Visit report: machine-tending customer, castings and gearbox housings

They load heavy workpieces into machining centres by hoist and want a floor-mounted six-axis industrial robot arm for it. With the other enquiries we should plan for 400 a year. The controller cabinet is a separate job.

What they need:
- 70 kg payload including the gripper, reckoned at the tool flange.
- 2,100 mm reach from the column's axis to the wrist centre.
- Machines stand all round it, so half a turn to each side.
- At least 90°/s on the three main axes and 180°/s on the wrist axes.
- Repeatability of 0.1 mm at the flange.
- 550 kg at most. It is moved by fork truck, with forks 100 mm wide and 50 mm thick.
- Hard stops on the three main axes.
- With the power off it must hold its load, and it must still know its position after a two-week shutdown.

What it has to fit:
- Floor plates with M20 anchors on a 480 mm square, or M16 on a 420 mm square. Two 16 mm dowels stand 246 mm in front of the centre, 412 mm apart.
- The base with its sockets gets a space 800 mm long and 700 mm wide. All connections are at the back.
- Grippers to ISO 9409-1-100-6-M8. They also need a dozen signals, 24 V and air in an 8 mm tube, brought up to the root of the forearm.
- Supply is 380 V.

The cells have coolant splash and iron dust: IP54.

**Design reasoning**

**What 70 kg at 2.1 m asks of each axis**

The shoulder axis (J2) stands 220 mm in front of the column's axis (J1). The upper arm is 900 mm long, and the forearm runs 1,014 mm at 160 mm above the elbow. Stretched out, that gives 220 + 900 + √(1,014² + 160²) = 2,147 mm to the wrist centre. The flange is 200 mm further.

The worst static case is the arm level and straight. The payload alone then puts 70 × 9.81 × 2.13 = 1,460 N m on J2 and 70 × 9.81 × 1.23 = 840 N m on J3. The arm's own weight more than doubles the J2 figure, to an estimated 3,400 to 3,700 N m. So J2 sizes the machine, and every kilogram beyond the shoulder counts.

**A shoulder drive without a balancer**

A 35 N m motor through a 141:1 cycloidal reducer gives 35 × 141 × 0.75 = 3,700 N m, and the reducer is rated for 3,724. Against that estimate it isn't shown to be enough. There are two ways to relieve it:

- A spring balancer would take part of the load, but it adds mass where the limit is already missed.
- A parallel link would bring the elbow's motor and reducer down to the shoulder. That saves 34.9 kg × 9.81 × 0.9 = 308 N m, but it adds a lever, a rod and their bearings, and the rod limits how far the elbow folds.

I keep the bare drive. The brake holds the arm in long pauses, so the motor doesn't have to.

J3 has a 14.3 N m motor and a 145:1 reducer, good for 1,600 N m. In all six joints the reducer's own angular-contact bearings carry the next link; on J5 a ball bearing supports the far side too.

**An arm on one side, in iron**

A forked upper arm would need a second bearing and would have to reach round the J2 motor, which stands 285 mm out from its seat. A single-sided arm leaves that side free. It is loaded in twist, so between its joints it is a closed hollow section with walls of about 10 mm.

Aluminium would be lighter. At the same section it bends about 2.4 times as far (70 against 170 GPa), and accuracy matters here. The base, turret, arm, elbow, forearm tube and wrist are therefore ductile iron. At 400 a year they are sand-cast round cores and milled only where something mates, which asks for draft, even walls and 2 to 4 mm of stock on most faces.

**The wrist motors stay behind the elbow**

Motors for J5 and J6 in the wrist would save two long shafts. They weigh 5.4 kg each, and moving both out by a metre costs 10.8 × 9.81 × 1.0 = 106 N m on J2, which has none to spare. Their cables would also have to twist with J4.

So three equal 4.77 N m motors stand on the elbow's rear wall. J4 turns the whole forearm. J5 goes through a 36 mm tubular shaft, and J6 through a 17.5 mm shaft inside it. Bevel gears turn both drives at the wrist, and a spur train under a flat side cover and one more bevel pair take J6 on to its reducer behind the flange.

After losses the wrist axes give 360, 300 and 170 N m. With the hand bent square, J4 and J5 need 70 × 9.81 × 0.2 = 137 N m for the payload. J6 can turn a load whose centre lies 170 / (70 × 9.81) = 0.25 m off its axis.

The J4 main bearing is the tighter part. The payload tilts it with 70 × 9.81 × 1.008 = 692 N m, and own weight brings that to an estimated 1,000 of the 1,666 allowed. The controller must limit the wrist's acceleration.

**Gears on fixed centres**

The gears are 16MnCr5, hobbed or milled, then case-hardened, with ground bores and seats. The flanks stay as cut, so the module 2 pairs need 0.18 mm of backlash. On J1, whose wheel has a 111 mm pitch radius before a 35.86:1 reducer, that is 0.18 / 111 / 35.86 × 2,347 = 0.11 mm at the stretched-out flange. J6 has the longest train and loses an estimated 1.8 minutes of arc.

**Half a turn each way, with the cables in the middle**

Cables round the outside of the column would need a long loop that sweeps the cell. Instead, J1 has a hollow reducer and its motor stands beside the axis. Fourteen lines rise through a 62 mm bore. They are gripped in the base and again above the turret, and twist in between by about 230° a metre; torsion cables allow 360°.

From there a conduit runs up the outside of the arm. Its free loops cross the J2 and J3 axes, so they keep their lengths. A socket and an air union for the gripper sit on the elbow.

**Stops that give before the castings**

A fixed stop on J1 would cost its own width in travel. A dog that the turret tips over lets the axis pass 180° both ways and stops it 2.4° later.

J2 and J3 meet steel pins in polyurethane sleeves. The peak torque of J2 is 9,300 N m, which at 205 mm is 45 kN on its pin. Its neck is estimated at 790 MPa and that of the J3 pin at 830, and the tempered steel stands 900. In a crash the pin should fold before the casting breaks, and is then changed.

**Assembly and service**

J1 is built upside down, so that its reducer's screws go in from above. The arm, elbow, forearm and fork then follow as units. The forearm slides into the gearbox from the front, and the wrist motors draw out to the rear. Diamond pins clock each reducer's output on its link, and zero holes let the encoders be set again after a repair.

The connector plate and the cable entry are tied by two pillars and pull out of the rear box as one drawer. The slack in the lines lets it out by 170 mm, so it is wired in the open.

**Check against the brief**

- Payload 70 kg: J4 to J6 have torque to spare. J3 has 1,600 − 840 = 760 N m left for the weight of elbow, forearm and wrist, still to be summed. J2 is close to its rating, to be tested; first its moment must be summed with the final castings, and above 3,700 N m it needs a lighter arm or the balancer. Each 100 mm of overhang in front of the flange adds 69 N m.
- Reach: met, 2,147 mm.
- Half a turn each way: met.
- Speed: met in the gearing. J3 needs 2,175 of 3,000 rpm and J4 2,966 of 5,000. Fast lifts at full stretch draw on the J2 motor's peak, so the cycle is to be tested.
- Repeatability 0.1 mm: to be tested. The J1 backlash alone uses it up if a point is approached from both sides. ISO 9283 measures it from one side, and a fixed loading cycle comes that way anyhow. Where two routes lead to one point, the program must end both with J1 turning the same way.
- Mass 550 kg: missed. The estimate is 616 kg without cables and grease, the price of iron castings. To lose 66 kg, at least 66 / (1 − 2.7 / 7.1) = 107 kg of them must be cast in aluminium instead, and more to make up for the cables and grease; which ones, and how much deeper their sections must be to stay stiff, has to be worked out. The model that follows still has them in iron and can't be released so.
- Fork truck: met, with pockets 118 × 75 mm.
- Hard stops on J1 to J3: fitted. The pins' strength is to be tested. The J3 neck has only 8% in hand, so its stress must be worked out before release, as must the castings at the loads that fold the pins, 160 and 73 kN. J4 to J6 have only the controller's limits.
- Holding with the power off: met. The J2 brake holds 50 × 141 = 7,050 N m against 3,700, the J3 brake 16 × 145 = 2,320 against 3,700 × 1.23 / 2.13 = 2,137 even with all the weight at the flange, and the weakest wrist axis, J6, 8 × 51 = 410, where the payload may ask up to the rated 170.
- Position after two weeks: the 8.5 Ah cell allows each encoder 4 mA; to be tested.
- Floor plates: met for both anchor patterns and the dowels, with holes on 480 and 420 mm squares and 16 mm dowel holes 246 mm in front, 412 mm apart.
- Space for the base: met, 707 × 590 mm over the air union, with all connections at the back.
- Tool flange, signals, 24 V and air: met, with six M8 on a 100 mm circle, 16 signal lines, 2 A at 24 V and an 8 mm tube.
- 380 V: met, since the speeds asked leave a quarter of the motors' range unused.
- IP54: seals and gaskets are in place; to be tested.
- 400 a year: the processes suit it; not costed.

design.py (build123d, millimetres) builds the pieces and their assembly, and ends with product, the parts list, where each made piece names the folder of its shop programs. Its other words: bodies: what moves as one, the first standing still; joins: how the copies of a body hold; joints: a tree, each at 0 in the pose drawn; stops: copies that meet at the end of a range; loops: pins that close a linkage; couples: gears, screws, belts and cables; followers: pushed along until they touch; cables: drawn only; order: each copy with the way it comes from, and how far; show: about six seconds of the product at work; stands: false if it is held, hung or bolted down; mounted: what a wall, door or bench holds; pushed: stays until it is moved on; yearly: how many are made in a year; spec: the ratings, loads, sizes and flows of such a product; drives: what moves each axis; tools: tool points with their payload. Part 1 of 5:

FILE: design.py
"""A six-axis industrial robot arm. The forearm points along -x, and the upper arm lies on the -y side."""

import math
from functools import cache
from typing import NamedTuple

from build123d import *


X, Y, Z, ORIGIN = Vector(1, 0, 0), Vector(0, 1, 0), Vector(0, 0, 1), Vector(0, 0, 0)
ON_FACE = (Align.CENTER, Align.CENTER, Align.MIN)

# ---------------------------------------------------------------- axes
SHOULDER_OFFSET, SHOULDER_HEIGHT, UPPER_ARM, ELBOW_OFFSET, FOREARM, HAND = 220, 560, 900, 160, 1014, 200
SHOULDER = Vector(-SHOULDER_OFFSET, 0, SHOULDER_HEIGHT)
ELBOW = SHOULDER + Z * UPPER_ARM
ROLL = Z * ELBOW_OFFSET  # the forearm's axis, from the elbow
WRIST = ELBOW + ROLL - X * FOREARM

# ---------------------------------------------------------------- shop sizes
STOCK, DRAFT, LEAD_IN, FIT, MILLED_FIT = 4, 1.5, 0.8, 0.04, 0.1  # machining stock, draft angle, lead-in chamfer, play of a turned and of a milled pilot
PITCH = {3: 0.5, 4: 0.7, 5: 0.8, 6: 1, 8: 1.25, 10: 1.5, 12: 1.75, 16: 2, 20: 2.5}
CLEAR = {3: 3.4, 4: 4.5, 5: 5.5, 6: 6.6, 8: 9, 10: 11, 12: 13.5, 16: 17.5, 20: 22}
HEAD = {3: 5.5, 4: 7, 5: 8.5, 6: 10, 8: 13, 10: 16, 12: 18, 16: 24, 20: 30}
SINK = {4: 8, 5: 10, 6: 11, 8: 15, 10: 18, 12: 20, 16: 26, 20: 33}
SHEET, PANEL_THICK = 3, 5  # the service bracket and its plate; the connector plate
DRILL_POINT = 0.3  # its length, in diameters
EDGE_BREAK = 0.35  # a chamfer round the castings' milled faces and on open holes, which is cut but not drawn


class Cut(NamedTuple):
    """A machined feature. at: points on the finished face; out: the way out of the metal; over: metal cleared above that face."""
    name: str
    kind: str  # face, flat, shoulder, back (of a flange), groove (of an O-ring), bore, sink, drill, ream or tap
    at: list
    out: Vector
    d: float  # a flat's width
    depth: float = 0  # a flat's length
    inner: float = 0  # the diameter that is open already
    over: float = 0
    pitch: float = 0
    through: float = 0  # depth of a tap's drill, where it goes through
    jig: bool = False  # reamed in a jig; the hole ends in the drill's point
    cored: bool = False  # a bore that is cast with only the stock on its wall and its floor


class Bolts(NamedTuple):
    """A bolt circle."""
    pcd: float
    count: int
    size: int
    start: float = 0
    step: float = 0


class Reducer(NamedTuple):
    """A two-stage cycloidal reducer. Lengths run from the output face toward the input."""
    ratio: float
    od: float
    flange: tuple
    front: float
    pilot: float
    case_end: float
    carrier: float
    length: float
    core: float  # bore for the input
    hollow: float
    case_bolts: Bolts
    out_bolts: Bolts
    torque: int
    grams: tuple  # case, carrier, input


class Motor(NamedTuple):
    """An AC servo motor with brake and encoder. Its shaft points to -z, its sockets to +x."""
    square: float
    notch: float
    flange: float
    body: float
    cap: tuple
    pilot: float
    bolts: Bolts
    shaft: tuple
    key: tuple
    tap: int
    socket: tuple  # base across, base height, distance from the flange, plug diameter
    grams: tuple  # case, rotor
    name: str


class Strap(NamedTuple):
    """A bent strip along x, as wide as y. legs: lengths of its middle line from corner to corner; a positive bend folds up."""
    legs: tuple
    bends: tuple
    width: float
    thick: float
    tabs: list  # leg, from, to, width
    holes: list  # leg, along it, across it, diameter

    @property
    def radius(self):  # inside the bends
        return self.thick + 1


class Bearing(NamedTuple):
    """One ring of each is pressed, and the other slides into its place."""
    bore: float
    od: float
    width: float
    name: str

    @property
    def journal(self):  # k5
        return self.bore + 0.01

    @property
    def seat(self):  # M6
        return self.od - 0.01

    @property
    def slip_journal(self):  # g5
        return self.bore - 0.01

    @property
    def slip_seat(self):  # H6
        return self.od + 0.01


class Clamp(NamedTuple):
    """A split ring on a base. height: of the ring's middle; screws: from the middle."""
    bore: float
    outside: float
    height: float
    screws: float

    @property
    def length(self):
        return 2 * self.screws + 16


class Stop(NamedTuple):
    """A pin that is pressed into a casting, and necked down to a tip with a polyurethane sleeve. Lengths run from the casting's face."""
    d: float
    depth: float
    shank: float
    tip: float
    length: float
    buffer: float


# ---------------------------------------------------------------- bought drives
RV1 = Reducer(35.86, 347, (62, 92), 280, 280, 107, 250, 110, 93, 72, Bolts(317, 12, 12), Bolts(192, 9, 16), 1960, (21000, 27000, 3000))
RV2 = Reducer(141, 295, (30, 60), 252, 252, 115, 222, 122, 57, 0, Bolts(276, 16, 12, 11.25), Bolts(180, 12, 16, 15), 3724, (14000, 28000, 1900))
RV3 = Reducer(145, 238, (17, 42), 200, 200, 96, 170, 104, 41, 0, Bolts(220, 12, 10, 15), Bolts(140, 12, 12, 15), 1600, (7500, 14000, 800))
RV4 = Reducer(36.57, 190, (31, 48), 158, 160, 63, 130, 66, 53, 36, Bolts(175, 16, 8, 11.25), Bolts(104, 9, 10), 412, (3700, 5200, 1000))
RV5 = Reducer(41, 159, (29, 44), 130, 120, 52, 112, 60, 29, 0, Bolts(146, 16, 6, 11.25), Bolts(94, 8, 8, 61, 34), 412, (2000, 4000, 300))
RV6 = Reducer(41, 133, (18, 36), 108, 104, 50, 96, 54, 25, 0, Bolts(120, 12, 6, 15), Bolts(78, 12, 6, 15), 245, (1200, 2500, 200))
CASE_SETBACK, UNIT_GAP, OUT_RECESS = 6, 0.4, 4  # case behind the output face; running gap; depth of a link's recess for the carrier
J1_INPUT, J4_INPUT = (120, 128, 142, 84), (76, 80, 92, 46)  # hollow inputs, each on its own pair of bearings in the reducer: flange diameter, from, to, spigot
J1_GEAR_BOLTS, J4_GEAR_BOLTS, INPUT_SPIGOT = Bolts(104, 8, 6), Bolts(62, 6, 5), 4

BIG = Motor(180, 29, 18, 230, (120, 55), 114.3, Bolts(200, 4, 12, 45), (35, 79), (10, 8, 56), 12, (56, 45, 160, 40), (19000, 8500),
            "AC servo motor 5.5 kW, 35 N m, up to 3000 rpm, 400 V 17 A, with brake 50 N m and multi-turn absolute encoder")
MID = Motor(130, 22, 12, 190, (90, 40), 110, Bolts(145, 4, 8, 45), (24, 55), (8, 7, 36), 8, (42, 20, 145, 30), (9000, 3600),
            "AC servo motor 3 kW, 14.3 N m, up to 3000 rpm, 400 V 9 A, with brake 16 N m and multi-turn absolute encoder")
SMALL = Motor(100, 17, 10, 150, (84, 32), 95, Bolts(115, 4, 8, 45), (19, 40), (6, 6, 25), 6, (42, 36, 66, 30), (4000, 1400),
              "AC servo motor 1.5 kW, 4.77 N m, up to 5000 rpm, 400 V 4.2 A, with brake 8 N m and multi-turn absolute encoder")
MOTOR_PILOT, MOTOR_COLLAR, ENCODER_PLUG, SOCKET_LENGTH = 6, 7, 20, 10

# All ball bearings are sealed on both sides (2RS) and greased for life, with C3 clearance.
B6902, B6806 = Bearing(15, 28, 7, "deep groove ball bearing 6902-2RS C3, 15 x 28 x 7"), Bearing(30, 42, 7, "thin section bearing 30 x 42 x 7, radial, 2RS C3, 2.9 kN")
B6808, B6816 = Bearing(40, 52, 7, "thin section bearing 40 x 52 x 7, radial, 2RS C3, 3.4 kN"), Bearing(80, 100, 10, "thin section bearing 80 x 100 x 10, radial, 2RS C3, 15 kN")
B6011 = Bearing(55, 90, 18, "deep groove ball bearing 6011-2RS C3, 55 x 90 x 18")
TUBE_SEAL, SHAFT_SEAL, INNER_SEAL, TILT_SEAL, FLANGE_SEAL = (70, 90, 10), (35, 47, 7), (17, 23, 3), (85, 100, 9), (125, 140, 10)
SLEEVE_SEAL, PINION_SEAL = (40, 55, 7), (17, 28, 7)  # they keep the wrist's grease out of the forearm
LEAD_CONE = (1.5, 20)  # leads a shaft into a seal from the lip's side: height, angle
LIP_GRIP = 0.4  # of a seal on its shaft, a side
KEYWAY = {5: (3, 2.3), 6: (3.5, 2.8), 8: (4, 3.3), 10: (5, 3.3)}  # DIN 6885: depth in the shaft and in the hub
CIRCLIP = {15: (14.3, 1, 3.6), 30: (28.6, 1.5, 5), 40: (37.5, 1.75, 6)}  # DIN 471: groove, thickness, lugs
CORD, PLUG_THREAD, PLUG_COLLAR = 2, 10, 14  # O-rings; DIN 908 grease plugs M10 x 1
RING_DEPTH, RING_WIDTH = 0.8 * CORD, 1.3 * CORD  # an O-ring's groove: squeezed 20%, filled to 75%
FACE_RINGS, CARRIER_RING = {RV1: 100, RV4: 64, RV5: 107}, 75  # mean diameters of the O-rings in the open carriers' faces, and under the bearing carrier
J1_DRAIN, DRAIN_BORE, DRAIN_RING = Vector(0, 112, 0), 9, 14  # the grease outlet in the J1 carrier's face, and the mean diameter of its O-ring
MAIN_DOWEL, WRIST_DOWEL, ZERO_PIN = (10, 20), (6, 20), 6  # the diamond pins that clock each link; the pin that the encoders are zeroed with
CARRIER_DOWELS = {RV1: (MAIN_DOWEL, 20), RV2: (MAIN_DOWEL, 0), RV3: (MAIN_DOWEL, 0), RV4: (WRIST_DOWEL, 20), RV5: (WRIST_DOWEL, 78), RV6: (WRIST_DOWEL, 30)}  # angle on the bolt circle

# ---------------------------------------------------------------- gears
# A mesh's backlash, by module; each tooth is thinned by half of it. The spur gears are hardened as hobbed and run on fixed centres, so they have room for growth, run-out and fits
# (ISO/TR 10064-2 asks 0.13 at J1); the bevel gears are set by their shims. The meshes lose 1.8 minutes of arc at J6, 0.4 at J5, 0.23 at J4 and 0.16 at J1.
MODULE, TRAIN_MODULE, BEVEL_MODULE = 2, 1.5, 3
BACKLASH = {MODULE: 0.18, TRAIN_MODULE: 0.12, BEVEL_MODULE: 0.06}
PINION_TEETH, CENTRE_TEETH, WHEEL_TEETH, J6_TEETH, TRAIN_TEETH = 32, 111, 68, 40, 28
J4_PINION_TEETH, J4_TEETH = 27, 73  # this pinion is small enough to pass the J5 wheel, so its motor draws straight out
MITRE_TEETH, MITRE_FACE, MITRE_FRONT, MITRE_BACK = 14, 8, 17.5, 33  # front and back: from the cone's apex
BEVEL_TEETH, BEVEL_FACE, BEVEL_FRONT, BEVEL_BACK, BEVEL_BORE = 20, 9, 26, 44, 20
BEVEL_ADDENDUM, BEVEL_DEDENDUM = 0.8, 1.15  # stub teeth, in modules
MITRE_KEY, BEVEL_KEY, WHEEL_KEY, SHAFT_KEY = (5, 5, 12), (6, 6, 14), (5, 5, 16), (5, 5, 25)
MITRE_KEY_AT, BEVEL_KEY_AT, SHAFT_KEY_AT = 26, 35.5, 112
NEAR_BEARING, FAR_BEARING, SHIM = 34, 71, 1  # the bearing pair behind each mitre gear, from its apex
TRAIN_FROM, TRAIN_TO, TRAIN_STEP = 83, 95, TRAIN_MODULE * TRAIN_TEETH


def cos(angle):
    return math.cos(math.radians(angle))


def sin(angle):
    return math.sin(math.radians(angle))


def across(axis):
    """The direction from which angles about an axis count."""
    return Y if abs(axis.X) > 0.5 else X


def frame(origin, axis, turn=0, x=None):
    return Location(Plane(origin, x or across(axis), axis)) * Rot(0, 0, turn)


def circle(centre, axis, bolts):
    place = frame(centre, axis)
    return [(place * Rot(0, 0, bolts.start + k * (bolts.step or 360 / bolts.count)) * Pos(bolts.pcd / 2, 0, 0)).position for k in range(bolts.count)]


def moved(points, by):
    return [p + by for p in points]


def tapped(name, at, out, size, depth, through=0):
    return Cut(name, "tap", at, out, size, depth, pitch=PITCH[size], through=through)


def clearance(name, at, out, size, length, sink=0, over=0):
    """Holes for screws, with spot faces or counterbores."""
    seats = [Cut(name + ", seats", "sink", at, out, SINK[size], sink, over=over)] if sink or over else []
    return [*seats, Cut(name, "drill", moved(at, -out * sink), out, CLEAR[size], length - sink)]


def plug_ports(at, out, through):
    return [Cut("Plug seats", "sink", at, out, PLUG_COLLAR + 4, over=STOCK + 2), Cut("Grease ports", "tap", at, out, PLUG_THREAD, through, pitch=1, through=through)]


def dowel_place(centre, axis, rv):
    return circle(centre, axis, Bolts(rv.out_bolts.pcd, 1, 0, CARRIER_DOWELS[rv][1]))


def dowel_hole(at, out, dowel, deeper=0, jig=False):
    """A dowel is pressed home in one piece by half its length; the hole in the other is deeper."""
    return Cut("Clocking dowel", "ream", at, out, dowel[0], dowel[1] / 2 + deeper, jig=jig)


def zero_hole(joint, at, out, depth, through=False, jig=False):
    """Each axis has two, one in each link. At its zero one pin passes through both (J1 to J3), or a gauge bridges them (J4 to J6)"""
    return Cut(f"{joint} zero hole", "ream", [at], out, ZERO_PIN, depth, over=2, through=depth * through, jig=jig)


# ---------------------------------------------------------------- base
FOOTPRINT, CORNER, BAY, BAY_WIDTH, PLATE, FOOT, FOOT_FROM = 295, 80, 256, 109, 26, 35, 178
TUNNEL_IN, TUNNEL_TOP, TUNNEL_WALL, TUNNEL_FLOOR, TUNNEL_WINDOW = 150, 129, 13, 42, 118
TUNNEL_MOUTH = [(148, FOOTPRINT, PLATE), (173, TUNNEL_IN, PLATE), (91, FOOTPRINT, TUNNEL_TOP)]
CONE_R, NECK_R, NECK_FROM, RING_R, RING_FROM, BASE_TOP, WELL_R = 232, 194, 148, 228, 226, 285, 179
GROOVE, GROOVE_FROM, GROOVE_DEPTH = (234, 260), 46, 14
DECK, DECK_UNDER = 162, 132
J1_FACE = DECK - OUT_RECESS
DUCT_FACE, DUCT_HALF, DUCT_FLANGE, DUCT_TOP, DUCT_WINDOW = 262, 110, 135, 158, (170, 76)
ENTRY, ENTRY_Z, ENTRY_PITCH, ENTRY_LIP = (130, 82, 20), 94, 19, 16  # a split cable entry frame before the duct's mouth, which holds the fixed end of the harness
ENTRY_WINDOW, ENTRY_PLATE = (100, 62), (164, ENTRY[1], 6)
BOX_WINDOW = (ENTRY_PLATE[0] + 6, ENTRY_PLATE[1] + 6)
ENTRY_HOLES = [(u, v) for u in (-57, 57) for v in (-25, 25)]
CABLE_GASKET = 2.4  # as squeezed
BOX_FACE = DUCT_FACE + CABLE_GASKET
BOX_BACK, BOX_HALF, BOX_FROM, BOX_TO, BOX_RIM, BOX_FRONT = 363, 140, 30, 176, 13, 10
BOX_MIDDLE, DUCT_MIDDLE = (BOX_FROM + BOX_TO) / 2, 88
BOX_SCREWS = [Vector(DUCT_FACE, y, z) for y in (-113, 113) for z in (58, 140)]
PANEL_SCREWS = [*[Vector(BOX_BACK, y, z) for y in (-105, 0, 105) for z in (BOX_FROM + BOX_RIM / 2, BOX_TO - BOX_RIM / 2)],
                *[Vector(BOX_BACK, way * (BOX_HALF - BOX_RIM / 2), BOX_MIDDLE) for way in (-1, 1)]]
EARTH_AT, EARTH_WINDOW = Vector(DUCT_FACE, -106, 92), 25  # the earth lead is screwed to the base itself, through a window in the box
EARTH_WINDOW_AT = EARTH_AT + Z * 5
BOX_EARTH_AT = Vector(BOX_FACE + BOX_FRONT + 8, 104, 105)
TUBE_BORE, TUBE_COLLAR, TUBE_COLLAR_HEIGHT, TUBE_TOP = 62, 76, 8, 362
BELL_MOUTH = 12  # the harness turns up into the tube round this radius, under the deck
J1_CARRIER_HOLES = circle(Z * DECK_UNDER, Z, RV1.out_bolts)
J1_ZERO, ZERO_LUG = Vector(-240, 0, BASE_TOP), 40
DRAIN_Z, DRAIN_BOSS = 145, 26  # the grease leaves under the reducer, along a rib of the deck
DRAIN_PORT = Vector(0, 206, DRAIN_Z)
WELL_FLOOR, WEEP, WEEP_LENGTH = DECK - 8, 12, 26  # water that gets under the turret leaves the well by two holes, 10 below the reducer's seal
WEEP_HOLES = [Vector(x, 189, WELL_FLOOR + 4) for x in (-45, 45)]
# The J1 stop is a dog that the turret's nose tips over in a V-shaped slot, so that the axis reaches 180 degrees both ways and stops 2.4 beyond.
# The drive's peak torque stresses it to 120 MPa; in a crash at full speed it bends, and is changed
DOG_PIVOT, DOG_PIN, DOG_THICK, DOG_PLAY, DOG_LEAN = Vector(224, 0, 186), (20, 50), 25, 1, 21
DOG_PIN_THREAD = (10, 18)  # ISO 8735: it takes a slide hammer
DOG_HALF, DOG_SHOULDER, DOG_TIP, DOG_NECK, DOG_LENGTH = 24, 60, 14, 100, 129
CLEVIS_FACE, CLEVIS_HALF, CLEVIS_TOP = 260, 72, 240
CLEVIS_POCKET = (DUCT_TOP + 6, CLEVIS_TOP - 10)  # its floor and its roof, behind the clevis


def on_feet(x, y, sides=(-1, 1)):
    return [Vector(i * x, j * y, FOOT) for i in sides for j in (-1, 1)]


BASE_CUTS = [
    Cut("Underside", "flat", [ORIGIN], -Z, 2 * FOOTPRINT + 10, 2 * FOOTPRINT + 10, inner=290, over=STOCK),
    *clearance("Carrier screws", J1_CARRIER_HOLES, -Z, RV1.out_bolts.size, DECK + STOCK - DECK_UNDER, over=STOCK),
    Cut("Top flange", "face", [Z * BASE_TOP], Z, 560, inner=2 * WELL_R - 6, over=STOCK),
    Cut("Deck", "face", [Z * DECK], Z, RV1.carrier + 40, inner=RV1.carrier - 10, over=STOCK),
    Cut("Carrier recess", "bore", [Z * DECK], Z, RV1.carrier, OUT_RECESS, inner=TUBE_BORE - 8, over=STOCK),
    Cut("Cable tube seat", "bore", [Z * J1_FACE], Z, TUBE_COLLAR, TUBE_COLLAR_HEIGHT, inner=TUBE_BORE - 8),
    dowel_hole(dowel_place(Z * J1_FACE, Z, RV1), Z, MAIN_DOWEL),
    Cut("Grease outlet", "sink", [J1_DRAIN + Z * J1_FACE], Z, DRAIN_BORE, J1_FACE - DRAIN_Z + 5),
    Cut("Drain port", "tap", [DRAIN_PORT], Y, PLUG_THREAD, 12, pitch=1, through=DRAIN_PORT.Y - J1_DRAIN.Y),
    *[Cut("Weep hole", "drill", [at], Y, WEEP, WEEP_LENGTH, over=4, jig=True) for at in WEEP_HOLES],
    Cut("Feet", "flat", on_feet(243, 243), Z, 132, 132, over=STOCK),
    Cut("M20 anchors", "drill", on_feet(240, 240), Z, CLEAR[20], FOOT),
    Cut("M16 anchors", "drill", on_feet(210, 210), Z, CLEAR[16], FOOT),
    Cut("Dowel holes", "ream", on_feet(246, 206, (-1,)), Z, 16, FOOT, through=FOOT),
    zero_hole("J1", J1_ZERO, Z, ZERO_LUG, through=True),
    Cut("Box flange", "flat", [Vector(DUCT_FACE, 0, BOX_MIDDLE)], X, 2 * DUCT_FLANGE + 30, BOX_TO - BOX_FROM + 2, over=STOCK),
    tapped("Box screws", BOX_SCREWS, X, 8, 15),
    tapped("Earth screw", [EARTH_AT], X, 6, 12),
    Cut("Dog pin", "ream", [Vector(CLEVIS_FACE, 0, DOG_PIVOT.Z)], X, *DOG_PIN),
]
BOX_CUTS = [
    Cut("Front", "flat", [Vector(BOX_FACE, 0, BOX_MIDDLE)], -X, 2 * BOX_HALF + 10, BOX_TO - BOX_FROM + 10, over=2),
    Cut("Rim", "flat", [Vector(BOX_BACK, 0, BOX_MIDDLE)], X, 2 * BOX_HALF + 10, BOX_TO - BOX_FROM + 10, over=2),
    *clearance("Box screws", moved(BOX_SCREWS, X * (CABLE_GASKET + BOX_FRONT)), X, 8, BOX_FRONT, over=3),
    Cut("Earth window", "drill", [EARTH_WINDOW_AT + X * CABLE_GASKET], -X, EARTH_WINDOW, BOX_FRONT + 3),
    tapped("Plate screws", PANEL_SCREWS, X, 5, 14),
    Cut("Earth seat", "sink", [BOX_EARTH_AT], X, 26, over=2),
    tapped("Earth screw", [BOX_EARTH_AT], X, 6, 10),
]

# The connector plate is drawn flat: u along the robot's y, v upward, from the plate's middle
GASKET = 1.6  # as squeezed
BOX_LIMITER, PANEL_LIMITER = (8.4, 14, CABLE_GASKET), (5.3, 8, GASKET)  # steel rings in the gaskets, on which the screws tighten
PANEL = Vector(BOX_BACK + GASKET, 0, BOX_MIDDLE)
POWER_INLET, SIGNAL_INLET = ((-17, -28), 140), ((-62, 28), 113)  # Han 24 B and 16 B: middle, length
INLET_WIDTH, INLET_HOLES, INLET_WINDOW = 43, 32, 35
INLET_GASKET, INLET_SEAT = 1.5, 1.2  # free, and as squeezed
BATTERY_AT, BATTERY_THREAD, AIR_INLET_AT, AIR_THREAD, PANEL_EARTH_AT = (90, -31), 36, (12, 28), 16, (-110, -28)
BOARD_AT, BOARD, BOARD_HOLES, STANDOFF = (74, 32), (96, 50, 1.6), (86, 40), 12
# The entry frame stands on a plate that two pillars tie to the connector plate, and a foam gasket seals that plate on the base. They are wired on the bench, and come out
# of the box as one drawer, which draws the harness's slack loop out of the base by 170: no line moves between its grommet and its contact
PILLAR, PILLAR_STUD, PILLAR_AT, ENTRY_FOAM = (10, 90), 8, [(-74, 0), (74, 0)], 10  # across flats and length, M6; the foam is squeezed by a third
ENTRY_FACE = PANEL.X - PILLAR[1]
BOARD_INPUT, BOARD_OUTPUTS = 42, [7.5 * k - 42 for k in range(6)]  # along the board: the cell's socket, and one for each encoder


def inlet_holes(inlet):
    (u, v), length = inlet
    return [(u + i * (length - 10) / 2, v + j * INLET_HOLES / 2) for i in (-1, 1) for j in (-1, 1)]


BOARD_POSTS = [(BOARD_AT[0] + i * BOARD_HOLES[0] / 2, BOARD_AT[1] + j * BOARD_HOLES[1] / 2) for i in (-1, 1) for j in (-1, 1)]
MAIN_POWER, J3_POWER, WRIST_POWER, ENCODER_CABLE, USER_CABLE, AIR_TUBE = 13, 11, 9, 6, 8, 8  # diameters of the cables


class Strand(NamedTuple):
    """A cable or tube of the harness. pin: where it starts on the connector plate; grommet: its column and row in the entry frame; lane: its place in the bundle."""
    d: float
    pin: tuple
    grommet: tuple
    lane: tuple


def power_pin(module):
    return POWER_INLET[0][0] + 17 * (module - 2), POWER_INLET[0][1]


def signal_pin(module, row):
    return SIGNAL_INLET[0][0] + 20 * (module - 1.5), SIGNAL_INLET[0][1] + 7 * row


def lane(k):
    """Nine lanes lie round the middle one."""
    return LANE_R * cos(LANE_START - 40 * k), LANE_R * sin(LANE_START - 40 * k)


LANE_R, LANE_START = 12.5, 144
TURRET_LINES = {
    "J1 power": Strand(MAIN_POWER, power_pin(4), (2, -1), (7, -24)), "J1 encoder": Strand(ENCODER_CABLE, signal_pin(2, 1), (0, 1), (16, -14)),
    "J2 power": Strand(MAIN_POWER, power_pin(5), (2, 0), (-7, -24)), "J2 encoder": Strand(ENCODER_CABLE, signal_pin(0, 1), (-2, 1), (-16, -14)),
}
ELBOW_LINES = {
    "J3 power": Strand(J3_POWER, power_pin(3), (1, -1), (0, 0)), "J3 encoder": Strand(ENCODER_CABLE, signal_pin(1, 1), (-1, 1), lane(6)),
    "J4 power": Strand(WRIST_POWER, power_pin(1), (-1, -1), lane(5)), "J4 encoder": Strand(ENCODER_CABLE, signal_pin(2, -1), (0, 0), lane(4)),
    "J5 power": Strand(WRIST_POWER, power_pin(2), (0, -1), lane(3)), "J5 encoder": Strand(ENCODER_CABLE, signal_pin(1, -1), (-1, 0), lane(2)),
    "J6 power": Strand(WRIST_POWER, power_pin(0), (-2, -1), lane(7)), "J6 encoder": Strand(ENCODER_CABLE, signal_pin(0, -1), (-2, 0), lane(8)),
    "tool": Strand(USER_CABLE, signal_pin(3, 0), (1, 1), lane(0)), "air": Strand(AIR_TUBE, AIR_INLET_AT, (2, 1), lane(1)),
}
LINES = TURRET_LINES | ELBOW_LINES
PANEL_HOLES = [(p.Y, p.Z - BOX_MIDDLE) for p in PANEL_SCREWS]

# ---------------------------------------------------------------- clamps and their brackets
CONDUIT, CLAMP_WIDTH, CLAMP_BASE = 42.5, 30, 6  # a corrugated conduit NW 36; a clamp's base under its screws
CONDUIT_CLAMP, CENTRE_CLAMP = Clamp(CONDUIT, 60, 34, 35), Clamp(54.5, 72, 40, 41)  # two of the second stand back to back, one over the J1 axis
CLAMP_SCREWS, CENTRE_SCREWS = [(-clamp.screws, clamp.screws) for clamp in (CONDUIT_CLAMP, CENTRE_CLAMP)]
CLAMP_CRANK, CLAMP_HEIGHT, STRAP, FOOT_SCREWS, ARM_PAD_SCREWS = 20, 66, 50, 14, 35
FOOT_HOLES = [(0, 14, w, CLEAR[8]) for w in (-FOOT_SCREWS, FOOT_SCREWS)]
ARM_STRAP = Strap((45, CLAMP_CRANK / sin(45), 50), (45, -45), STRAP, 5, [(0, 0, 28, 92), (2, 20, 50, CONDUIT_CLAMP.length + 4)],
                  [(0, 14, w, CLEAR[6]) for w in (-ARM_PAD_SCREWS, ARM_PAD_SCREWS)] + [(2, 35, w, CLEAR[6]) for w in CLAMP_SCREWS])
TURRET_STRAP = Strap((160, 112), (90,), STRAP, 6, [], FOOT_HOLES + [(1, CLAMP_HEIGHT + s, 0, CLEAR[6]) for s in CLAMP_SCREWS])
HARNESS_STRAP = Strap((44, 104), (90,), STRAP, 5, [(1, 74, 104, CENTRE_CLAMP.length + 4)], FOOT_HOLES + [(1, 89, w, CLEAR[6]) for w in CENTRE_SCREWS])
HARNESS_REACH = HARNESS_STRAP.legs[0] - FOOT_HOLES[0][1] + HARNESS_STRAP.thick / 2 + CENTRE_CLAMP.height  # from the bracket's screws to the J1 axis


def foot_screws(pad):
    return [(pad * Pos(0, w, 0)).position for w in (-FOOT_SCREWS, FOOT_SCREWS)]


# ---------------------------------------------------------------- turret
TABLE_R, TABLE_FROM, TABLE_TO, SPIGOT_R = 203, 288, 333, 175
J1_SEAT = J1_FACE + RV1.flange[1]
GEAR_ROOM_R, GEAR_ROOM_TOP, TUBE_BOSS_R, TUBE_BOSS_TOP = 122, 323, 62, 356
J1_GEAR_FROM, J1_GEAR_TO, J1_GEAR_BEARING, J1_PINION_BEARING = J1_FACE + J1_INPUT[2], 320, 326, 372
J1_PINION_SEAT = J1_PINION_BEARING + B6011.width + 2
J1_MOTOR_ANGLE, J1_CENTRES = 66.5, MODULE * (PINION_TEETH + CENTRE_TEETH) / 2
J1_MOTOR = Vector(J1_CENTRES * cos(J1_MOTOR_ANGLE), J1_CENTRES * sin(J1_MOTOR_ANGLE), 429)
DRUM_R, DRUM_FRONT, DRUM_BACK, DRUM_WALL = 182, -94, 55, 14
J2_FACE = -100
J2_SEAT, J2_MOTOR = J2_FACE + RV2.flange[1], SHOULDER + Y * 52
J2_ZERO, DRUM_LUG = Z * 190, (-88, -56)
GUARD = [(50, TABLE_TO - 8), (177, TABLE_TO - 8), (174, 430, 90), (118, 490, 60), (50, 500, 10)]
GUARD_FROM, GUARD_TO, GUARD_BLEND = -90, -68, 12
NOSE_REACH, NOSE_HALF, NOSE_TOP = 250, 32, 350  # the turret's nose meets the J1 stop dog, and has the zero hole
# The J2 pin stands in a cast horn that reaches out to the arm, so that the arm meets it close to its neck. The peak torques of J2 and J3 stress the necks to 790 and 830 MPa
# (42CrMo4 at 34 HRC: 900). In a crash a pin folds at its neck, that of J2 at 160 kN and that of J3 at 73, which horn and boss bear; it is drawn, and changed with its sleeve.
J2_PIN, J3_PIN, PIN_PRESS, BUFFER_GRIP, PULLER = Stop(44, 86, 2, 30, 48, 56), Stop(36, 45, 35, 23, 75, 44), 0.04, 1, 12
NECK_RADIUS = 3
J2_STOP = SHOULDER + Vector(7, -156, -205)
HORN_TIP, HORN_ROOT, HORN_UNDER, HORN_ROUND = (50, 38), (52, 46), 39, 32  # half width, and height over the pin; it passes over the J1 stop dog
TURRET_PAD, TABLE_PAD = Vector(45, -172, TABLE_TO + 3), Vector(142, 16, TABLE_TO + 8)  # the second, for the cables of J1 and J2
HARNESS_PAD = frame(Z * (TUBE_TOP + 2), Z, 90) * Pos(-HARNESS_REACH, 0, 0)
J1_PLUGS, J2_PLUGS = [Vector(x, y, TABLE_TO + 3) for x, y in ((-70, 92), (88, -32))], [J2_MOTOR + Z * z for z in (-104, 104)]
TURRET_CUTS = [
    Cut("J1 flange seat", "face", [Z * J1_SEAT], -Z, 2 * SPIGOT_R + 6, inner=RV1.pilot - 12, over=STOCK),
    Cut("J1 pilot", "bore", [Z * J1_SEAT], -Z, RV1.pilot, 20, inner=2 * GEAR_ROOM_R, cored=True),
    Cut("Centre gear bearing", "bore", [Z * GEAR_ROOM_TOP], -Z, B6816.slip_seat, J1_GEAR_BEARING + B6816.width + 1 - GEAR_ROOM_TOP, inner=80, over=1),
    tapped("J1 case screws", circle(Z * J1_SEAT, Z, RV1.case_bolts), -Z, 12, 23),
    zero_hole("J1", Vector(J1_ZERO.X, 0, TABLE_FROM), -Z, 12),
    Cut("J1 motor seat", "flat", [J1_MOTOR], Z, BIG.square + 16, BIG.square + 16, over=STOCK),
    Cut("J1 motor pilot", "bore", [J1_MOTOR], Z, BIG.pilot, MOTOR_PILOT + 2, inner=78),
    Cut("Pinion bearing, relief", "bore", [J1_MOTOR - Z * (MOTOR_PILOT + 2)], Z, B6011.od + 2, J1_MOTOR.Z - MOTOR_PILOT - 2 - J1_PINION_SEAT, inner=78),
    Cut("Pinion bearing", "bore", [Vector(J1_MOTOR.X, J1_MOTOR.Y, J1_PINION_SEAT)], Z, B6011.slip_seat, J1_PINION_SEAT - J1_PINION_BEARING + 1, inner=78),
    tapped("J1 motor screws", circle(J1_MOTOR, Z, BIG.bolts), Z, 12, 22, through=22),
    Cut("Tube seal", "bore", [Z * (J1_GEAR_BEARING + B6816.width + 1)], -Z, TUBE_SEAL[1], TUBE_SEAL[2] + 3, inner=80),
    Cut("Bracket pad", "flat", [TURRET_PAD], Z, 70, 50, over=STOCK),
    Cut("Harness bracket pad", "sink", [HARNESS_PAD.position], Z, 48, over=STOCK),
    tapped("Bracket screws", [*foot_screws(frame(TURRET_PAD, Z, 90)), *foot_screws(HARNESS_PAD)], Z, 8, 17),
    Cut("Clamp pad", "flat", [TABLE_PAD], Z, CONDUIT_CLAMP.length + 14, CLAMP_WIDTH + 14, over=STOCK),
    tapped("Clamp screws", [TABLE_PAD + X * x for x in CLAMP_SCREWS], Z, 6, 12),
    *plug_ports(J1_PLUGS, Z, 15),
    Cut("J2 flange seat", "bore", [SHOULDER + Y * DRUM_FRONT], -Y, RV2.od + 3, J2_SEAT - DRUM_FRONT, inner=RV2.pilot - 8, cored=True),
    Cut("J2 pilot", "bore", [SHOULDER + Y * J2_SEAT], -Y, RV2.pilot, 26, inner=RV2.pilot - 8, cored=True),
    tapped("J2 case screws", circle(SHOULDER + Y * J2_SEAT, Y, RV2.case_bolts), -Y, 12, 23),
    Cut("Stop seat", "face", [J2_STOP], -Y, 2 * HORN_ROOT[0], inner=J2_PIN.d - 10, over=STOCK),
    Cut("Stop pin", "bore", [J2_STOP], -Y, J2_PIN.d, J2_PIN.depth, inner=J2_PIN.d - 10, cored=True),
    zero_hole("J2", SHOULDER + J2_ZERO + Y * DRUM_LUG[0], -Y, DRUM_LUG[1] - DRUM_LUG[0] + 2, through=True),
    Cut("J2 motor seat", "face", [J2_MOTOR], Y, 290, inner=BIG.pilot - 10, over=STOCK),
    Cut("J2 motor pilot", "bore", [J2_MOTOR], Y, BIG.pilot, 26, inner=BIG.pilot - 8),
    tapped("J2 motor screws", circle(J2_MOTOR, Y, BIG.bolts), Y, 12, 15),
    plug_ports(J2_PLUGS, Y, 22)[1],
]

# ---------------------------------------------------------------- upper arm, from the shoulder
HUB_R, TOP_R, ARM_WALL, HUB_FACE = 143, 116, 10, J2_FACE + OUT_RECESS
J3_FACE = -182
TOP_FACE, TOP = J3_FACE + OUT_RECESS, Z * UPPER_ARM
ARM_WIDTHS = [(117, 240), (101, 390), (94, 560), (97, 740)]  # half width, height
ARM_INNER = [(-153, -160), (-156, 30), (-176, 240), (-200, 390), (-212, 560), (-204, 760), (-194, 1030)]  # y, height
ARM_OUTER = [(-344, 173), (-348, 340), (-343, 540), (-325, 729)]
ARM_LOWER_SLANT, ARM_UPPER_SLANT = [(-190, -160), (-224, -40), (-256, 30)], [(-246, 900), (-234, 1030)]
ARM_CHAMFER = [(424, -160), (425, 90), (420, 240), (406, 390), (395, 540), (376, 729), (352, 1030)]  # x - y along the chamfers, height
ARM_FLOOR = [(-188, -160), (-189, 100), (-194, 260), (-211, 390), (-222, 560), (-215, 760), (-210, 1030)]
ARM_LIPS = (165, 742)  # heights at which the outer wall ends in the two openings
ARM_MOUTHS = [[(66, 12, 50), (130, 100)], [(38, 17, 45), (78, 100)]]  # their rounded corners: half width, and distance along each slant
HUB_WEB, HUB_WELL_R, TOP_WEB = -130, 128, -198  # seats of the carrier screws
COVER, HUB_COVER, TOP_COVER = 4, (-194, 129, Bolts(228, 4, 4, 0)), (-216, 99, Bolts(180, 4, 4, 0))  # thickness; seat, radius, screws
ARM_PADS = [Vector(0, -350, 215), Vector(0, -336, 695)]
J2_LUG_ANGLE, J2_LUG, J3_PAD, J3_PAD_FACE = 1, (-166, -202), (98, 764, 800), -172  # what meets the two stop pins
J3_ZERO, J3_LUG = Vector(-131, 0, -10), (-208, -184)
ARM_CUTS = [
    Cut("Hub face", "face", [Y * HUB_FACE], Y, 2 * HUB_R + 16, inner=RV2.carrier - 10, over=STOCK),
    Cut("J2 carrier recess", "bore", [Y * HUB_FACE], Y, RV2.carrier, OUT_RECESS, inner=110, over=STOCK),
    Cut("Top face", "face", [TOP + Y * TOP_FACE], Y, 2 * TOP_R + 10, inner=RV3.carrier - 10, over=STOCK),
    Cut("J3 carrier recess", "bore", [TOP + Y * TOP_FACE], Y, RV3.carrier, OUT_RECESS, inner=80, over=STOCK),
    dowel_hole(dowel_place(Y * J2_FACE, Y, RV2), Y, MAIN_DOWEL, jig=True),
    dowel_hole(dowel_place(TOP + Y * J3_FACE, Y, RV3), Y, MAIN_DOWEL, jig=True),
    zero_hole("J2", J2_ZERO + Y * J2_FACE, Y, 12, jig=True),
    zero_hole("J3", TOP + J3_ZERO + Y * J3_LUG[0], -Y, J3_LUG[1] - J3_LUG[0] + 2, through=True, jig=True),
    *clearance("J2 carrier screws", circle(Y * HUB_WEB, Y, RV2.out_bolts), -Y, 16, J2_FACE - HUB_WEB, over=STOCK),
    *clearance("J3 carrier screws", circle(TOP + Y * TOP_WEB, Y, RV3.out_bolts), -Y, 12, J3_FACE - TOP_WEB, over=18),
    Cut("Hub cover seats", "sink", circle(Y * HUB_COVER[0], Y, HUB_COVER[2]), -Y, 22, over=STOCK),
    tapped("Hub cover screws", circle(Y * HUB_COVER[0], Y, HUB_COVER[2]), -Y, 4, 10),
    Cut("Top cover seats", "sink", circle(TOP + Y * TOP_COVER[0], Y, TOP_COVER[2]), -Y, 22, over=STOCK),
    tapped("Top cover screws", circle(TOP + Y * TOP_COVER[0], Y, TOP_COVER[2]), -Y, 4, 10),
    *[Cut("Clamp pad", "flat", [p], -Y, 110, 50, over=STOCK) for p in ARM_PADS],
    tapped("Clamp bracket screws", [p + X * x for p in ARM_PADS for x in (-ARM_PAD_SCREWS, ARM_PAD_SCREWS)], -Y, 6, 9),
]

# ---------------------------------------------------------------- elbow, from its axis
GEARBOX_HALF, GEARBOX_WALL, MOTOR_SEAT, GEARBOX_PAD = 122, 12, -78, 301
GEARBOX = [(*corner, 12) for corner in ((-191, 82), (-191, 268), (-160, 297), (-82, 297), (-82, 82), (-112, 52), (-166, 52))]  # x, z
GEARBOX_ROOM = [(-179, 88, 6), (-179, 264, 6), (-157, 284, 6), (-97, 284, 6), (-97, 88, 6), (-119, 66, 6), (-160, 66, 6)]
SUMP, SUMP_X, SUMP_WIDTH = [(-104, 72), (-104, 30, 8), (-66, 36, 40), (2, 72)], -132, 22  # y, z; it cores out the gusset under the gearbox
ELBOW_WEB, WEB_INNER = [(-82, 290), (-32, 193), (66, 100)], -107
J3_SEAT, J3_MOTOR, J3_BOSS_R = J3_FACE + RV3.flange[1], Y * -50, 123
J4_SEAT, J4_BOSS_R = -206, 102
J4_FACE = J4_SEAT - RV4.flange[1]
WHEEL_CENTRES, J6_CENTRES = MODULE * (PINION_TEETH + WHEEL_TEETH) / 2, MODULE * (PINION_TEETH + J6_TEETH) / 2
J4_ANGLE, J5_ANGLE, J6_ANGLE = 122.5, 57.5, -19  # of the wrist motors about the forearm's axis, from +y
WRIST_MOTORS = [ROLL + X * MOTOR_SEAT + (Y * cos(a) + Z * sin(a)) * r for a, r in ((J4_ANGLE, WHEEL_CENTRES), (J5_ANGLE, WHEEL_CENTRES), (J6_ANGLE, J6_CENTRES))]
WHEEL_WIDTH, WHEEL_HUB, J4_WHEEL, J5_WHEEL, J6_WHEEL, END_BEARING = 14, 18, J4_FACE + J4_INPUT[2], -144, -119, -96
END_BOSS, END_SHOULDER = 46, 4
J3_STOP_ANGLE, J3_STOP_R, J3_STOP_BOSS, ELBOW_LUG = 137, 166, 56, -168
J3_STOP = Vector(J3_STOP_R * cos(J3_STOP_ANGLE), -GEARBOX_HALF - 5, J3_STOP_R * sin(J3_STOP_ANGLE))
RAILS = (-140, -100)
RAIL_HOLES = [Vector(x, y, GEARBOX_PAD) for x in RAILS for y in (14, 70)]
GEARBOX_PLUGS, LEVEL_PLUG = [Vector(-135, GEARBOX_HALF, z) for z in (100, 250)], Vector(-104, -GEARBOX_HALF, 148)
J3_PLUGS = [J3_MOTOR + Vector(cos(a), 0, sin(a)) * 96 for a in (20, -100)]
ELBOW_CUTS = [
    Cut("J3 flange seat", "face", [Y * J3_SEAT], -Y, 2 * J3_BOSS_R, inner=RV3.pilot - 10, over=STOCK),
    Cut("J3 pilot", "bore", [Y * J3_SEAT], -Y, RV3.pilot, 26, inner=RV3.pilot - 8),
    tapped("J3 case screws", circle(Y * J3_SEAT, Y, RV3.case_bolts), -Y, 10, 18),
    Cut("Stop seat", "face", [J3_STOP], -Y, J3_STOP_BOSS, over=STOCK),
    Cut("Stop pin", "bore", [J3_STOP], -Y, J3_PIN.d, J3_PIN.depth),
    zero_hole("J3", J3_ZERO + Y * ELBOW_LUG, -Y, 12),
    *plug_ports([LEVEL_PLUG], -Y, 14),
    Cut("J3 motor seat", "face", [J3_MOTOR], Y, 178, inner=MID.pilot - 10, over=STOCK),
    Cut("J3 motor pilot", "bore", [J3_MOTOR], Y, MID.pilot, 24, inner=MID.pilot - 8),
    tapped("J3 motor screws", circle(J3_MOTOR, Y, MID.bolts), Y, 8, 15),
    *plug_ports(GEARBOX_PLUGS, Y, 14),
    *plug_ports(J3_PLUGS, Y, 27),
    zero_hole("J4", ROLL + Vector(J4_SEAT + 8, J4_BOSS_R - 1, 0), Y, 8),
    Cut("J4 flange seat", "face", [ROLL + X * J4_SEAT], -X, 2 * J4_BOSS_R + 6, inner=RV4.pilot - 10, over=STOCK),
    Cut("J4 pilot", "bore", [ROLL + X * J4_SEAT], -X, RV4.pilot, 29, inner=RV4.pilot - 8),
    tapped("J4 case screws", circle(ROLL + X * J4_SEAT, X, RV4.case_bolts), -X, 8, 16),
    *[Cut("Wrist motor seat", "flat", [p + Y * 5], X, SMALL.square + 16, SMALL.square + 16, over=3) for p in WRIST_MOTORS],
    Cut("Wrist motor pilots", "bore", WRIST_MOTORS, X, SMALL.pilot, MOTOR_PILOT + 1, inner=74),
    tapped("Wrist motor screws", [q for p in WRIST_MOTORS for q in circle(p, X, SMALL.bolts)], X, 8, 12),
    Cut("End bearing boss", "face", [ROLL + X * MOTOR_SEAT], X, END_BOSS + 4, over=3),
    Cut("End bearing", "bore", [ROLL + X * MOTOR_SEAT], X, B6902.seat, MOTOR_SEAT - END_BEARING),
    Cut("End bearing, shoulder", "drill", [ROLL + X * END_BEARING], X, 25, END_SHOULDER),
    *[Cut("Rail", "flat", [Vector(x, 0, GEARBOX_PAD)], Z, 40, 2 * GEARBOX_HALF, over=3) for x in RAILS],
    tapped("Rail holes", RAIL_HOLES + [Vector(x, -95, GEARBOX_PAD) for x in RAILS], Z, 6, 9),
]
FRAME_FRONT, FRAME_Y, FRAME_LIP, FRAME_HEIGHT, FRAME_LENGTH = -158.5, 42, 30, 103, 109  # the service bracket on the gearbox
FRAME_CLAMP, TOOL_SOCKET_AT = (FRAME_HEIGHT / 2, -25), (75, 32)  # inside the front wall, down and across it: the conduit's last clamp, and the tool's socket
TOOL_SOCKET, TOOL_SOCKET_SCREWS = (26, 40, 14), (-11, 11)  # diameter, length, height of its axis
CLINCH_HOLE = 6.4  # for a self-clinching nut M5
FRAME_STRAP = Strap((FRAME_LIP, FRAME_HEIGHT, FRAME_LENGTH, FRAME_HEIGHT, FRAME_LIP), (90, 90, 90, -90), 80, SHEET, [],
                    [(leg, s, w, CLINCH_HOLE) for leg, s in ((0, 9), (4, FRAME_LIP - 9)) for w in (-28, 28)]
                    + [(1, FRAME_CLAMP[0] + s, FRAME_CLAMP[1], CLEAR[6]) for s in CLAMP_SCREWS] + [(1, TOOL_SOCKET_AT[0] + s, TOOL_SOCKET_AT[1], CLEAR[4]) for s in TOOL_SOCKET_SCREWS]
                    + [(2, p.X - FRAME_FRONT, p.Y - FRAME_Y, CLEAR[6]) for p in RAIL_HOLES])
LID, LID_Z = [(-162, -12, 6), (-2, -12, 6), (-2, 108, 6), (-162, 108, 6)], GEARBOX_PAD + FRAME_HEIGHT + SHEET
LID_SCREWS = [(x, FRAME_Y + w) for x in (FRAME_FRONT + FRAME_LIP - 9, FRAME_FRONT + FRAME_LENGTH + FRAME_LIP - 9) for w in (-28, 28)]
LID_HOLES, AIR_AT = [(x, y) for x in (-112, -88, -64) for y in (22, 42, 62)], (-40, 95)

# ---------------------------------------------------------------- forearm, along x from the wrist centre
CARRIER_AT = FOREARM + J4_FACE
ROOT_AT, ROOT_R, ROOT_FLANGE, ROOT_SPIGOT, ROOT_BOLTS = 727, 80, 20, 126, Bolts(140, 16, 8, 11.25)
TUBE_R, TUBE_WALL, TUBE_CONE = 55, 7, (61, 657)
NECK_AT, TUBE_END, END_R, END_FLANGE, END_BORE, WRIST_BOLTS = 162, 168, 63, 21, 84, Bolts(110, 16, 6, 11.25)
TUBE_PADS, TUBE_PAD = (334, 579), (22, 84, 61)
J4_REGISTER = INPUT_SPIGOT + 0.5
SHAFT_BEARING_AT = FOREARM + J4_WHEEL + J4_REGISTER  # the outer shaft's rear bearing lies in the J4 gear, next to the J5 gear
SLEEVE_BEARINGS, SLEEVE_D, SLEEVE_PILOT, PINION_END = (40, 105), 64, 76, 132
OUTER_SHAFT, OUTER_BORE, OUTER_FROM, OUTER_TO, INNER_SHAFT = 36, 20, 90, FOREARM + J5_WHEEL + 22, 17.5  # the inner shaft is ground from end to end, to run true in the outer one
ROOT_DOWEL, NECK_DOWEL, NECK_DOWEL_SUNK = Vector(ROOT_AT, -ROOT_BOLTS.pcd / 2, 0), Vector(TUBE_END, WRIST_BOLTS.pcd / 2, 0), 8
FOREARM_CUTS = [
    Cut("Root spigot's face", "face", [X * (ROOT_AT + 3)], X, 2 * ROOT_R + 6, inner=90, over=2),
    Cut("Root face and spigot", "shoulder", [X * ROOT_AT], X, 2 * ROOT_R + 6, inner=ROOT_SPIGOT - MILLED_FIT, over=3),
    Cut("Root screw seats", "back", [X * (ROOT_AT - ROOT_FLANGE)], -X, 2 * ROOT_R + 6, inner=2 * TUBE_CONE[0] + 2, over=3),
    Cut("Root screws", "drill", circle(X * ROOT_AT, X, ROOT_BOLTS), X, CLEAR[8], ROOT_FLANGE),
    Cut("End face", "face", [X * TUBE_END], -X, 2 * END_R + 6, inner=END_BORE - 10, over=3),
    Cut("Sleeve pilot", "bore", [X * TUBE_END], -X, END_BORE, 8, inner=END_BORE - 6),
    tapped("Wrist screws", circle(X * TUBE_END, X, WRIST_BOLTS), -X, 6, 14),
    dowel_hole([ROOT_DOWEL], X, WRIST_DOWEL, 1),
    Cut("Clocking dowel", "ream", [NECK_DOWEL], -X, WRIST_DOWEL[0], NECK_DOWEL_SUNK),
    zero_hole("J4", Vector(ROOT_AT - ROOT_FLANGE / 2, ROOT_R, 0), Y, 8, jig=True),
    *[Cut("Service pad", "flat", [Vector(x, 0, TUBE_PAD[2])], Z, 40, 104, over=3) for x in TUBE_PADS],
    tapped("Service pad holes", [Vector(x, y, TUBE_PAD[2]) for x in TUBE_PADS for y in (-32, 32)], Z, 6, 10),
]
ADAPTER_CUTS = [  # along its own z, from the forearm's root face
    *clearance("Carrier screws", circle(Z * OUT_RECESS, Z, RV4.out_bolts), -Z, 10, CARRIER_AT - ROOT_AT - OUT_RECESS, sink=11),
    tapped("Root screws", circle(ORIGIN, Z, ROOT_BOLTS), -Z, 8, 14),
    dowel_hole([X * ROOT_DOWEL.Y], -Z, WRIST_DOWEL),
    dowel_hole(dowel_place(Z * (CARRIER_AT - ROOT_AT), Z, RV4), Z, WRIST_DOWEL, jig=True),
]

# ---------------------------------------------------------------- wrist, from its centre
BODY_R, BODY_LEFT, BODY_RIGHT, BODY_FLANGE_R, BODY_ROOM_R, WRIST_NECK_R, NECK_FLANGE = 46, -44, 48, 60, 36, 42, 12
J5_FACE, CARRIER_PILOT, CARRIER_END, CARRIER_BOLTS = BODY_LEFT + 3, 50, 73, Bolts(65, 6, 5, 30)
J5_SEAT = J5_FACE - RV5.flange[0]
TILT_SEAL_AT = CARRIER_END - B6816.width - 1 - TILT_SEAL[2]
LEFT_CHEEK, LEFT_R, RIGHT_CHEEK, RIGHT_FACE = -47, 86, 51, 78
NOSE_R, NOSE_FRONT, FRONT_BACK, J6_FACE = 88, -190, -118, -182
J6_SEAT, LAYSHAFT = J6_FACE + RV6.flange[1], -2 * TRAIN_STEP
FRONT_PLATE = [(-88, -58), (-88, 58), (-30, 86), (54, 86), (80, 58), (80, -58), (54, -86), (-30, -86)]  # y, z
CARTRIDGE_D, CARTRIDGE_EARS, CARTRIDGE_FLANGE = 48, 30, 4
NOSE_HOLES = [Vector(J6_SEAT, 78 * sin(a), 78 * cos(a)) for a in (-15, 15, 165, 195)]

J5_COVER_R, J5_COVER_FLANGE, J5_COVER_TOP = 63, 8, -114
TRAIN_COVER_TOP, TRAIN_ROOM_TOP = 105, 98


def round_train(by):
    """(x, z, radius) of the corners of the spur train's room, or of a line so far outside it."""
    rear, front = (49 + by, 52 + by, 48 + by), (-112 - by, 41 + by, 26 + by)
    return [(x, way * z, r) for (x, z, r), way in ((rear, -1), (rear, 1), (front, 1), (front, -1))]


# The gear cover carries the idler. It seats metal on metal, is located by a dowel and a diamond pin, and seals on an O-ring inside its screws.
TRAIN_ROOM, TRAIN_RING, TRAIN_OUTLINE = round_train(0), round_train(5.5), round_train(18)
TRAIN_SCREWS = [Vector(x, RIGHT_FACE, s * z) for x, z in ((52, 31), (0, 60), (-50, 57), (-105, 49)) for s in (-1, 1)]
TRAIN_DOWELS = [Vector(-123.5, RIGHT_FACE, 0), Vector(60.5, RIGHT_FACE, 0)]
BODY_PLUGS, TILT_PLUGS = [Vector(0, 14, -BODY_R), Vector(104, 0, -BODY_R)], [Vector(FRONT_BACK + 2, 0, z) for z in (-46, 46)]
TRAIN_PLUGS = [Vector(-20, TRAIN_COVER_TOP, 36), Vector(-64, TRAIN_COVER_TOP, -32)]
BODY_CUTS = [
    Cut("Neck face", "face", [X * NECK_AT], X, 2 * END_R + 6, inner=64, over=3),
    Cut("Sleeve pilot", "bore", [X * NECK_AT], X, SLEEVE_PILOT, 9, inner=70),
    Cut("Screw seats", "back", [X * (NECK_AT - NECK_FLANGE)], -X, 2 * END_R + 6, inner=98, over=3),
    Cut("Wrist screws", "drill", circle(X * NECK_AT, X, WRIST_BOLTS), X, CLEAR[6], NECK_FLANGE),
    Cut("Clocking dowel", "ream", [Vector(NECK_AT, NECK_DOWEL.Y, 0)], X, WRIST_DOWEL[0], NECK_FLANGE, through=NECK_FLANGE),
    Cut("Left face", "face", [Y * BODY_LEFT], -Y, 2 * BODY_FLANGE_R + 6, inner=RV5.carrier - 10, over=2),
    Cut("J5 carrier recess", "bore", [Y * BODY_LEFT], -Y, RV5.carrier, J5_FACE - BODY_LEFT, inner=2 * BODY_ROOM_R - 4, over=2),
    tapped("J5 carrier screws", circle(Y * J5_FACE, -Y, RV5.out_bolts), -Y, 8, 15),
    dowel_hole(dowel_place(Y * J5_FACE, -Y, RV5), -Y, WRIST_DOWEL),
    Cut("Right face", "face", [Y * BODY_RIGHT], Y, 2 * BODY_R + 6, inner=CARRIER_PILOT - 8, over=2),
    Cut("Bearing carrier pilot", "bore", [Y * BODY_RIGHT], Y, CARRIER_PILOT, 17, inner=CARRIER_PILOT - 6),
    tapped("Bearing carrier screws", circle(Y * BODY_RIGHT, Y, CARRIER_BOLTS), Y, 5, 12, through=17),
    Cut("O-ring groove", "groove", [Y * BODY_RIGHT], Y, CARRIER_RING, RING_DEPTH),
    *plug_ports(BODY_PLUGS, -Z, 12),
    zero_hole("J5", Vector(10, -32, 1 - BODY_FLANGE_R), -Z, 7),
]
TILT_CUTS = [
    Cut("J6 flange seat", "flat", [X * J6_SEAT], -X, 2 * NOSE_R + 12, 2 * NOSE_R + 12, over=3),
    Cut("J6 pilot", "bore", [X * J6_SEAT], -X, RV6.pilot, 16, inner=RV6.pilot - 6),
    tapped("J6 case screws", circle(X * J6_SEAT, X, RV6.case_bolts), -X, 6, 14),
    Cut("J5 flange seat", "face", [Y * J5_SEAT], -Y, 2 * LEFT_R + 6, inner=RV5.front - 8, over=3),
    Cut("J5 pilot", "bore", [Y * J5_SEAT], -Y, RV5.front, LEFT_CHEEK - J5_SEAT + 1, inner=RV5.front - 6),
    tapped("J5 case screws", circle(Y * J5_SEAT, -Y, RV5.case_bolts), -Y, 6, 15),
    Cut("Cover seat", "flat", [Vector(-40, RIGHT_FACE, 0)], Y, 230, 190, over=3),
    Cut("Support bearing", "bore", [Y * RIGHT_FACE], Y, B6816.slip_seat, RIGHT_FACE - TILT_SEAL_AT, inner=B6816.od - 8),
    Cut("Cartridge", "bore", [Vector(LAYSHAFT, RIGHT_FACE, 0)], Y, CARTRIDGE_D, RIGHT_FACE - NEAR_BEARING + 2, inner=CARTRIDGE_D - 6),
    tapped("Cartridge screws", [Vector(LAYSHAFT, RIGHT_FACE, z) for z in (-CARTRIDGE_EARS, CARTRIDGE_EARS)], Y, 5, 10),
    tapped("Cover screws", TRAIN_SCREWS, Y, 4, 10),
    dowel_hole(TRAIN_DOWELS, Y, WRIST_DOWEL),
    *plug_ports(TILT_PLUGS, X, 14),
    zero_hole("J5", Vector(0, -58, -LEFT_R), -Z, 7, jig=True),
    *clearance("Nose ring screws", moved(NOSE_HOLES, X * (FRONT_BACK - J6_SEAT)), X, 6, FRONT_BACK - J6_SEAT, sink=8, over=2),
]
# The tool flange is ISO 9409-1-100-6-M8: Ø125 h8, recess Ø63 H7, pin hole Ø8 H7.
FLANGE_D, FLANGE_RECESS, FLANGE_WELL, FLANGE_BOLTS, FLANGE_PIN = 125, (63, 6), (50, 10), Bolts(100, 6, 8, 0), 8
FLANGE_THICK = HAND + J6_FACE
FLANGE_CUTS = [
    tapped("Tool screws", circle(ORIGIN, Z, FLANGE_BOLTS), -Z, 8, 13),
    Cut("Tool pin", "ream", [Y * FLANGE_BOLTS.pcd / 2], -Z, FLANGE_PIN, 10),
    dowel_hole(dowel_place(Z * FLANGE_THICK, Z, RV6), Z, WRIST_DOWEL, jig=True),
    *clearance("Carrier screws", circle(ORIGIN, Z, RV6.out_bolts), -Z, 6, FLANGE_THICK, sink=7),
]


# ================================================================ sketches and features
def corner_arc(before, corner, after):
    """Start, middle and end of the arc that rounds a (u, v, radius) corner; a sharp corner is one point."""
    at = Vector(*corner[:2])
    if len(corner) < 3:
        return [at]
    back, on = [(Vector(*p[:2]) - at).normalized() for p in (before, after)]
    half = math.radians(back.get_angle(on) / 2)
    reach = corner[2] / math.tan(half)
    return [at + back * reach, at + (back + on).normalized() * corner[2] * (1 / math.sin(half) - 1), at + on * reach]


def corner_arcs(points):
    return [corner_arc(points[k - 1], p, points[(k + 1) % len(points)]) for k, p in enumerate(points)]


def outline(points, plane=Plane.XY):
    """A face through (u, v) corners; a third figure rounds that corner."""
    corners = corner_arcs(points)
    with BuildSketch(plane) as sketch:
        with BuildLine():
            for before, corner in zip(corners[-1:] + corners, corners):
                if (corner[0] - before[-1]).length > 1e-6:
                    Line(before[-1], corner[0])
                if len(corner) > 1:
                    ThreePointArc(*corner)
        make_face()
    return sketch.sketch


def oblong(width, height, radius, plane):
    with BuildSketch(plane) as sketch:
        RectangleRounded(width, height, radius)
    return sketch.sketch


def side_view(y):
    """The plane of (x, z) at y; it extrudes toward -y."""
    return Plane.XZ.offset(-y)


def spin(profile, origin=ORIGIN, axis=Z, mode=Mode.ADD, arc=360, start=None):
    """Revolves (radius, length) corners about an axis."""
    start = start or across(axis)
    revolve(outline(profile, Plane(origin, start, start.cross(axis))), Axis(origin, axis), arc, mode=mode)


def rod(points, axis, d, length, mode=Mode.ADD):
    with Locations(*[frame(p, axis) for p in points]):
        Cylinder(d / 2, length, align=ON_FACE, mode=mode)


def boss(points, axis, d, length, taper=5):
    """Drafted bosses, d across where they end at the points; they reach back by length."""
    with Locations(*[frame(p - axis * length, axis) for p in points]):
        Cone(d / 2 + length * math.tan(math.radians(taper)), d / 2, length, align=ON_FACE)


def pad(centre, axis, width, height, length, radius=6, taper=5):
    """A drafted pad whose face lies at centre; it reaches back by length."""
    extrude(oblong(width, height, radius, Plane(centre, across(axis), -axis)), amount=length, taper=-taper)


def pilot_depth(cut):
    """How deep a tapped or reamed hole is drilled."""
    return cut.through or cut.depth + (3 * cut.pitch if cut.kind == "tap" else 0)


def machine(cuts):
    for cut in cuts:
        r, above = cut.d / 2, moved(cut.at, cut.out * (cut.over + 0.01))
        if cut.kind == "flat":
            with Locations(*[frame(p, cut.out) for p in cut.at]):
                Box(cut.d, cut.depth, cut.over + 0.01, align=ON_FACE, mode=Mode.SUBTRACT)
        elif cut.kind in ("shoulder", "back"):
            spin([(cut.inner / 2, 0), (r, 0), (r, cut.over + 0.01), (cut.inner / 2, cut.over + 0.01)], cut.at[0], cut.out, Mode.SUBTRACT)
        elif cut.kind == "groove":
            inner, outer = r - RING_WIDTH / 2, r + RING_WIDTH / 2
            spin([(inner, -cut.depth), (outer, -cut.depth), (outer, 1), (inner, 1)], cut.at[0], cut.out, Mode.SUBTRACT)
        elif cut.kind == "bore":
            for p in cut.at:
                spin([(0, -cut.depth), (r, -cut.depth), (r, -LEAD_IN), (r + LEAD_IN, 0), (r + LEAD_IN, cut.over + 1), (0, cut.over + 1)], p, cut.out, Mode.SUBTRACT)
        else:
            rod(above, -cut.out, cut.d, cut.over + cut.depth + 0.01, Mode.SUBTRACT)
            if cut.kind == "tap" and pilot_depth(cut) > cut.depth:
                rod(cut.at, -cut.out, round(cut.d - cut.pitch + 0.01, 1), pilot_depth(cut), Mode.SUBTRACT)
            if cut.jig and not cut.through:
                spin([(0, cut.depth), (r, cut.depth), (0, cut.depth + DRILL_POINT * cut.d)], cut.at[0], -cut.out, Mode.SUBTRACT)


def machined(casting, cuts):
    with BuildPart() as piece:
        add(casting)
        machine(cuts)
    return piece.part


class Turned(NamedTuple):
    """A turned piece along z: (diameter, from, to) of each step outside and of each bore, in order."""
    outside: list
    inside: list = []
    grooves: list = []
    edge: float = 0.5
    leads: dict = {}  # z: the small diameter of a cone that leads a step into a seal
    roots: dict = {}  # z: the radius in the corner of a shoulder
    reliefs: list = []  # grooves in a bore, with round corners


def seal_lead(z, seal):
    return {z: seal[0] - 2 * LEAD_CONE[0]}
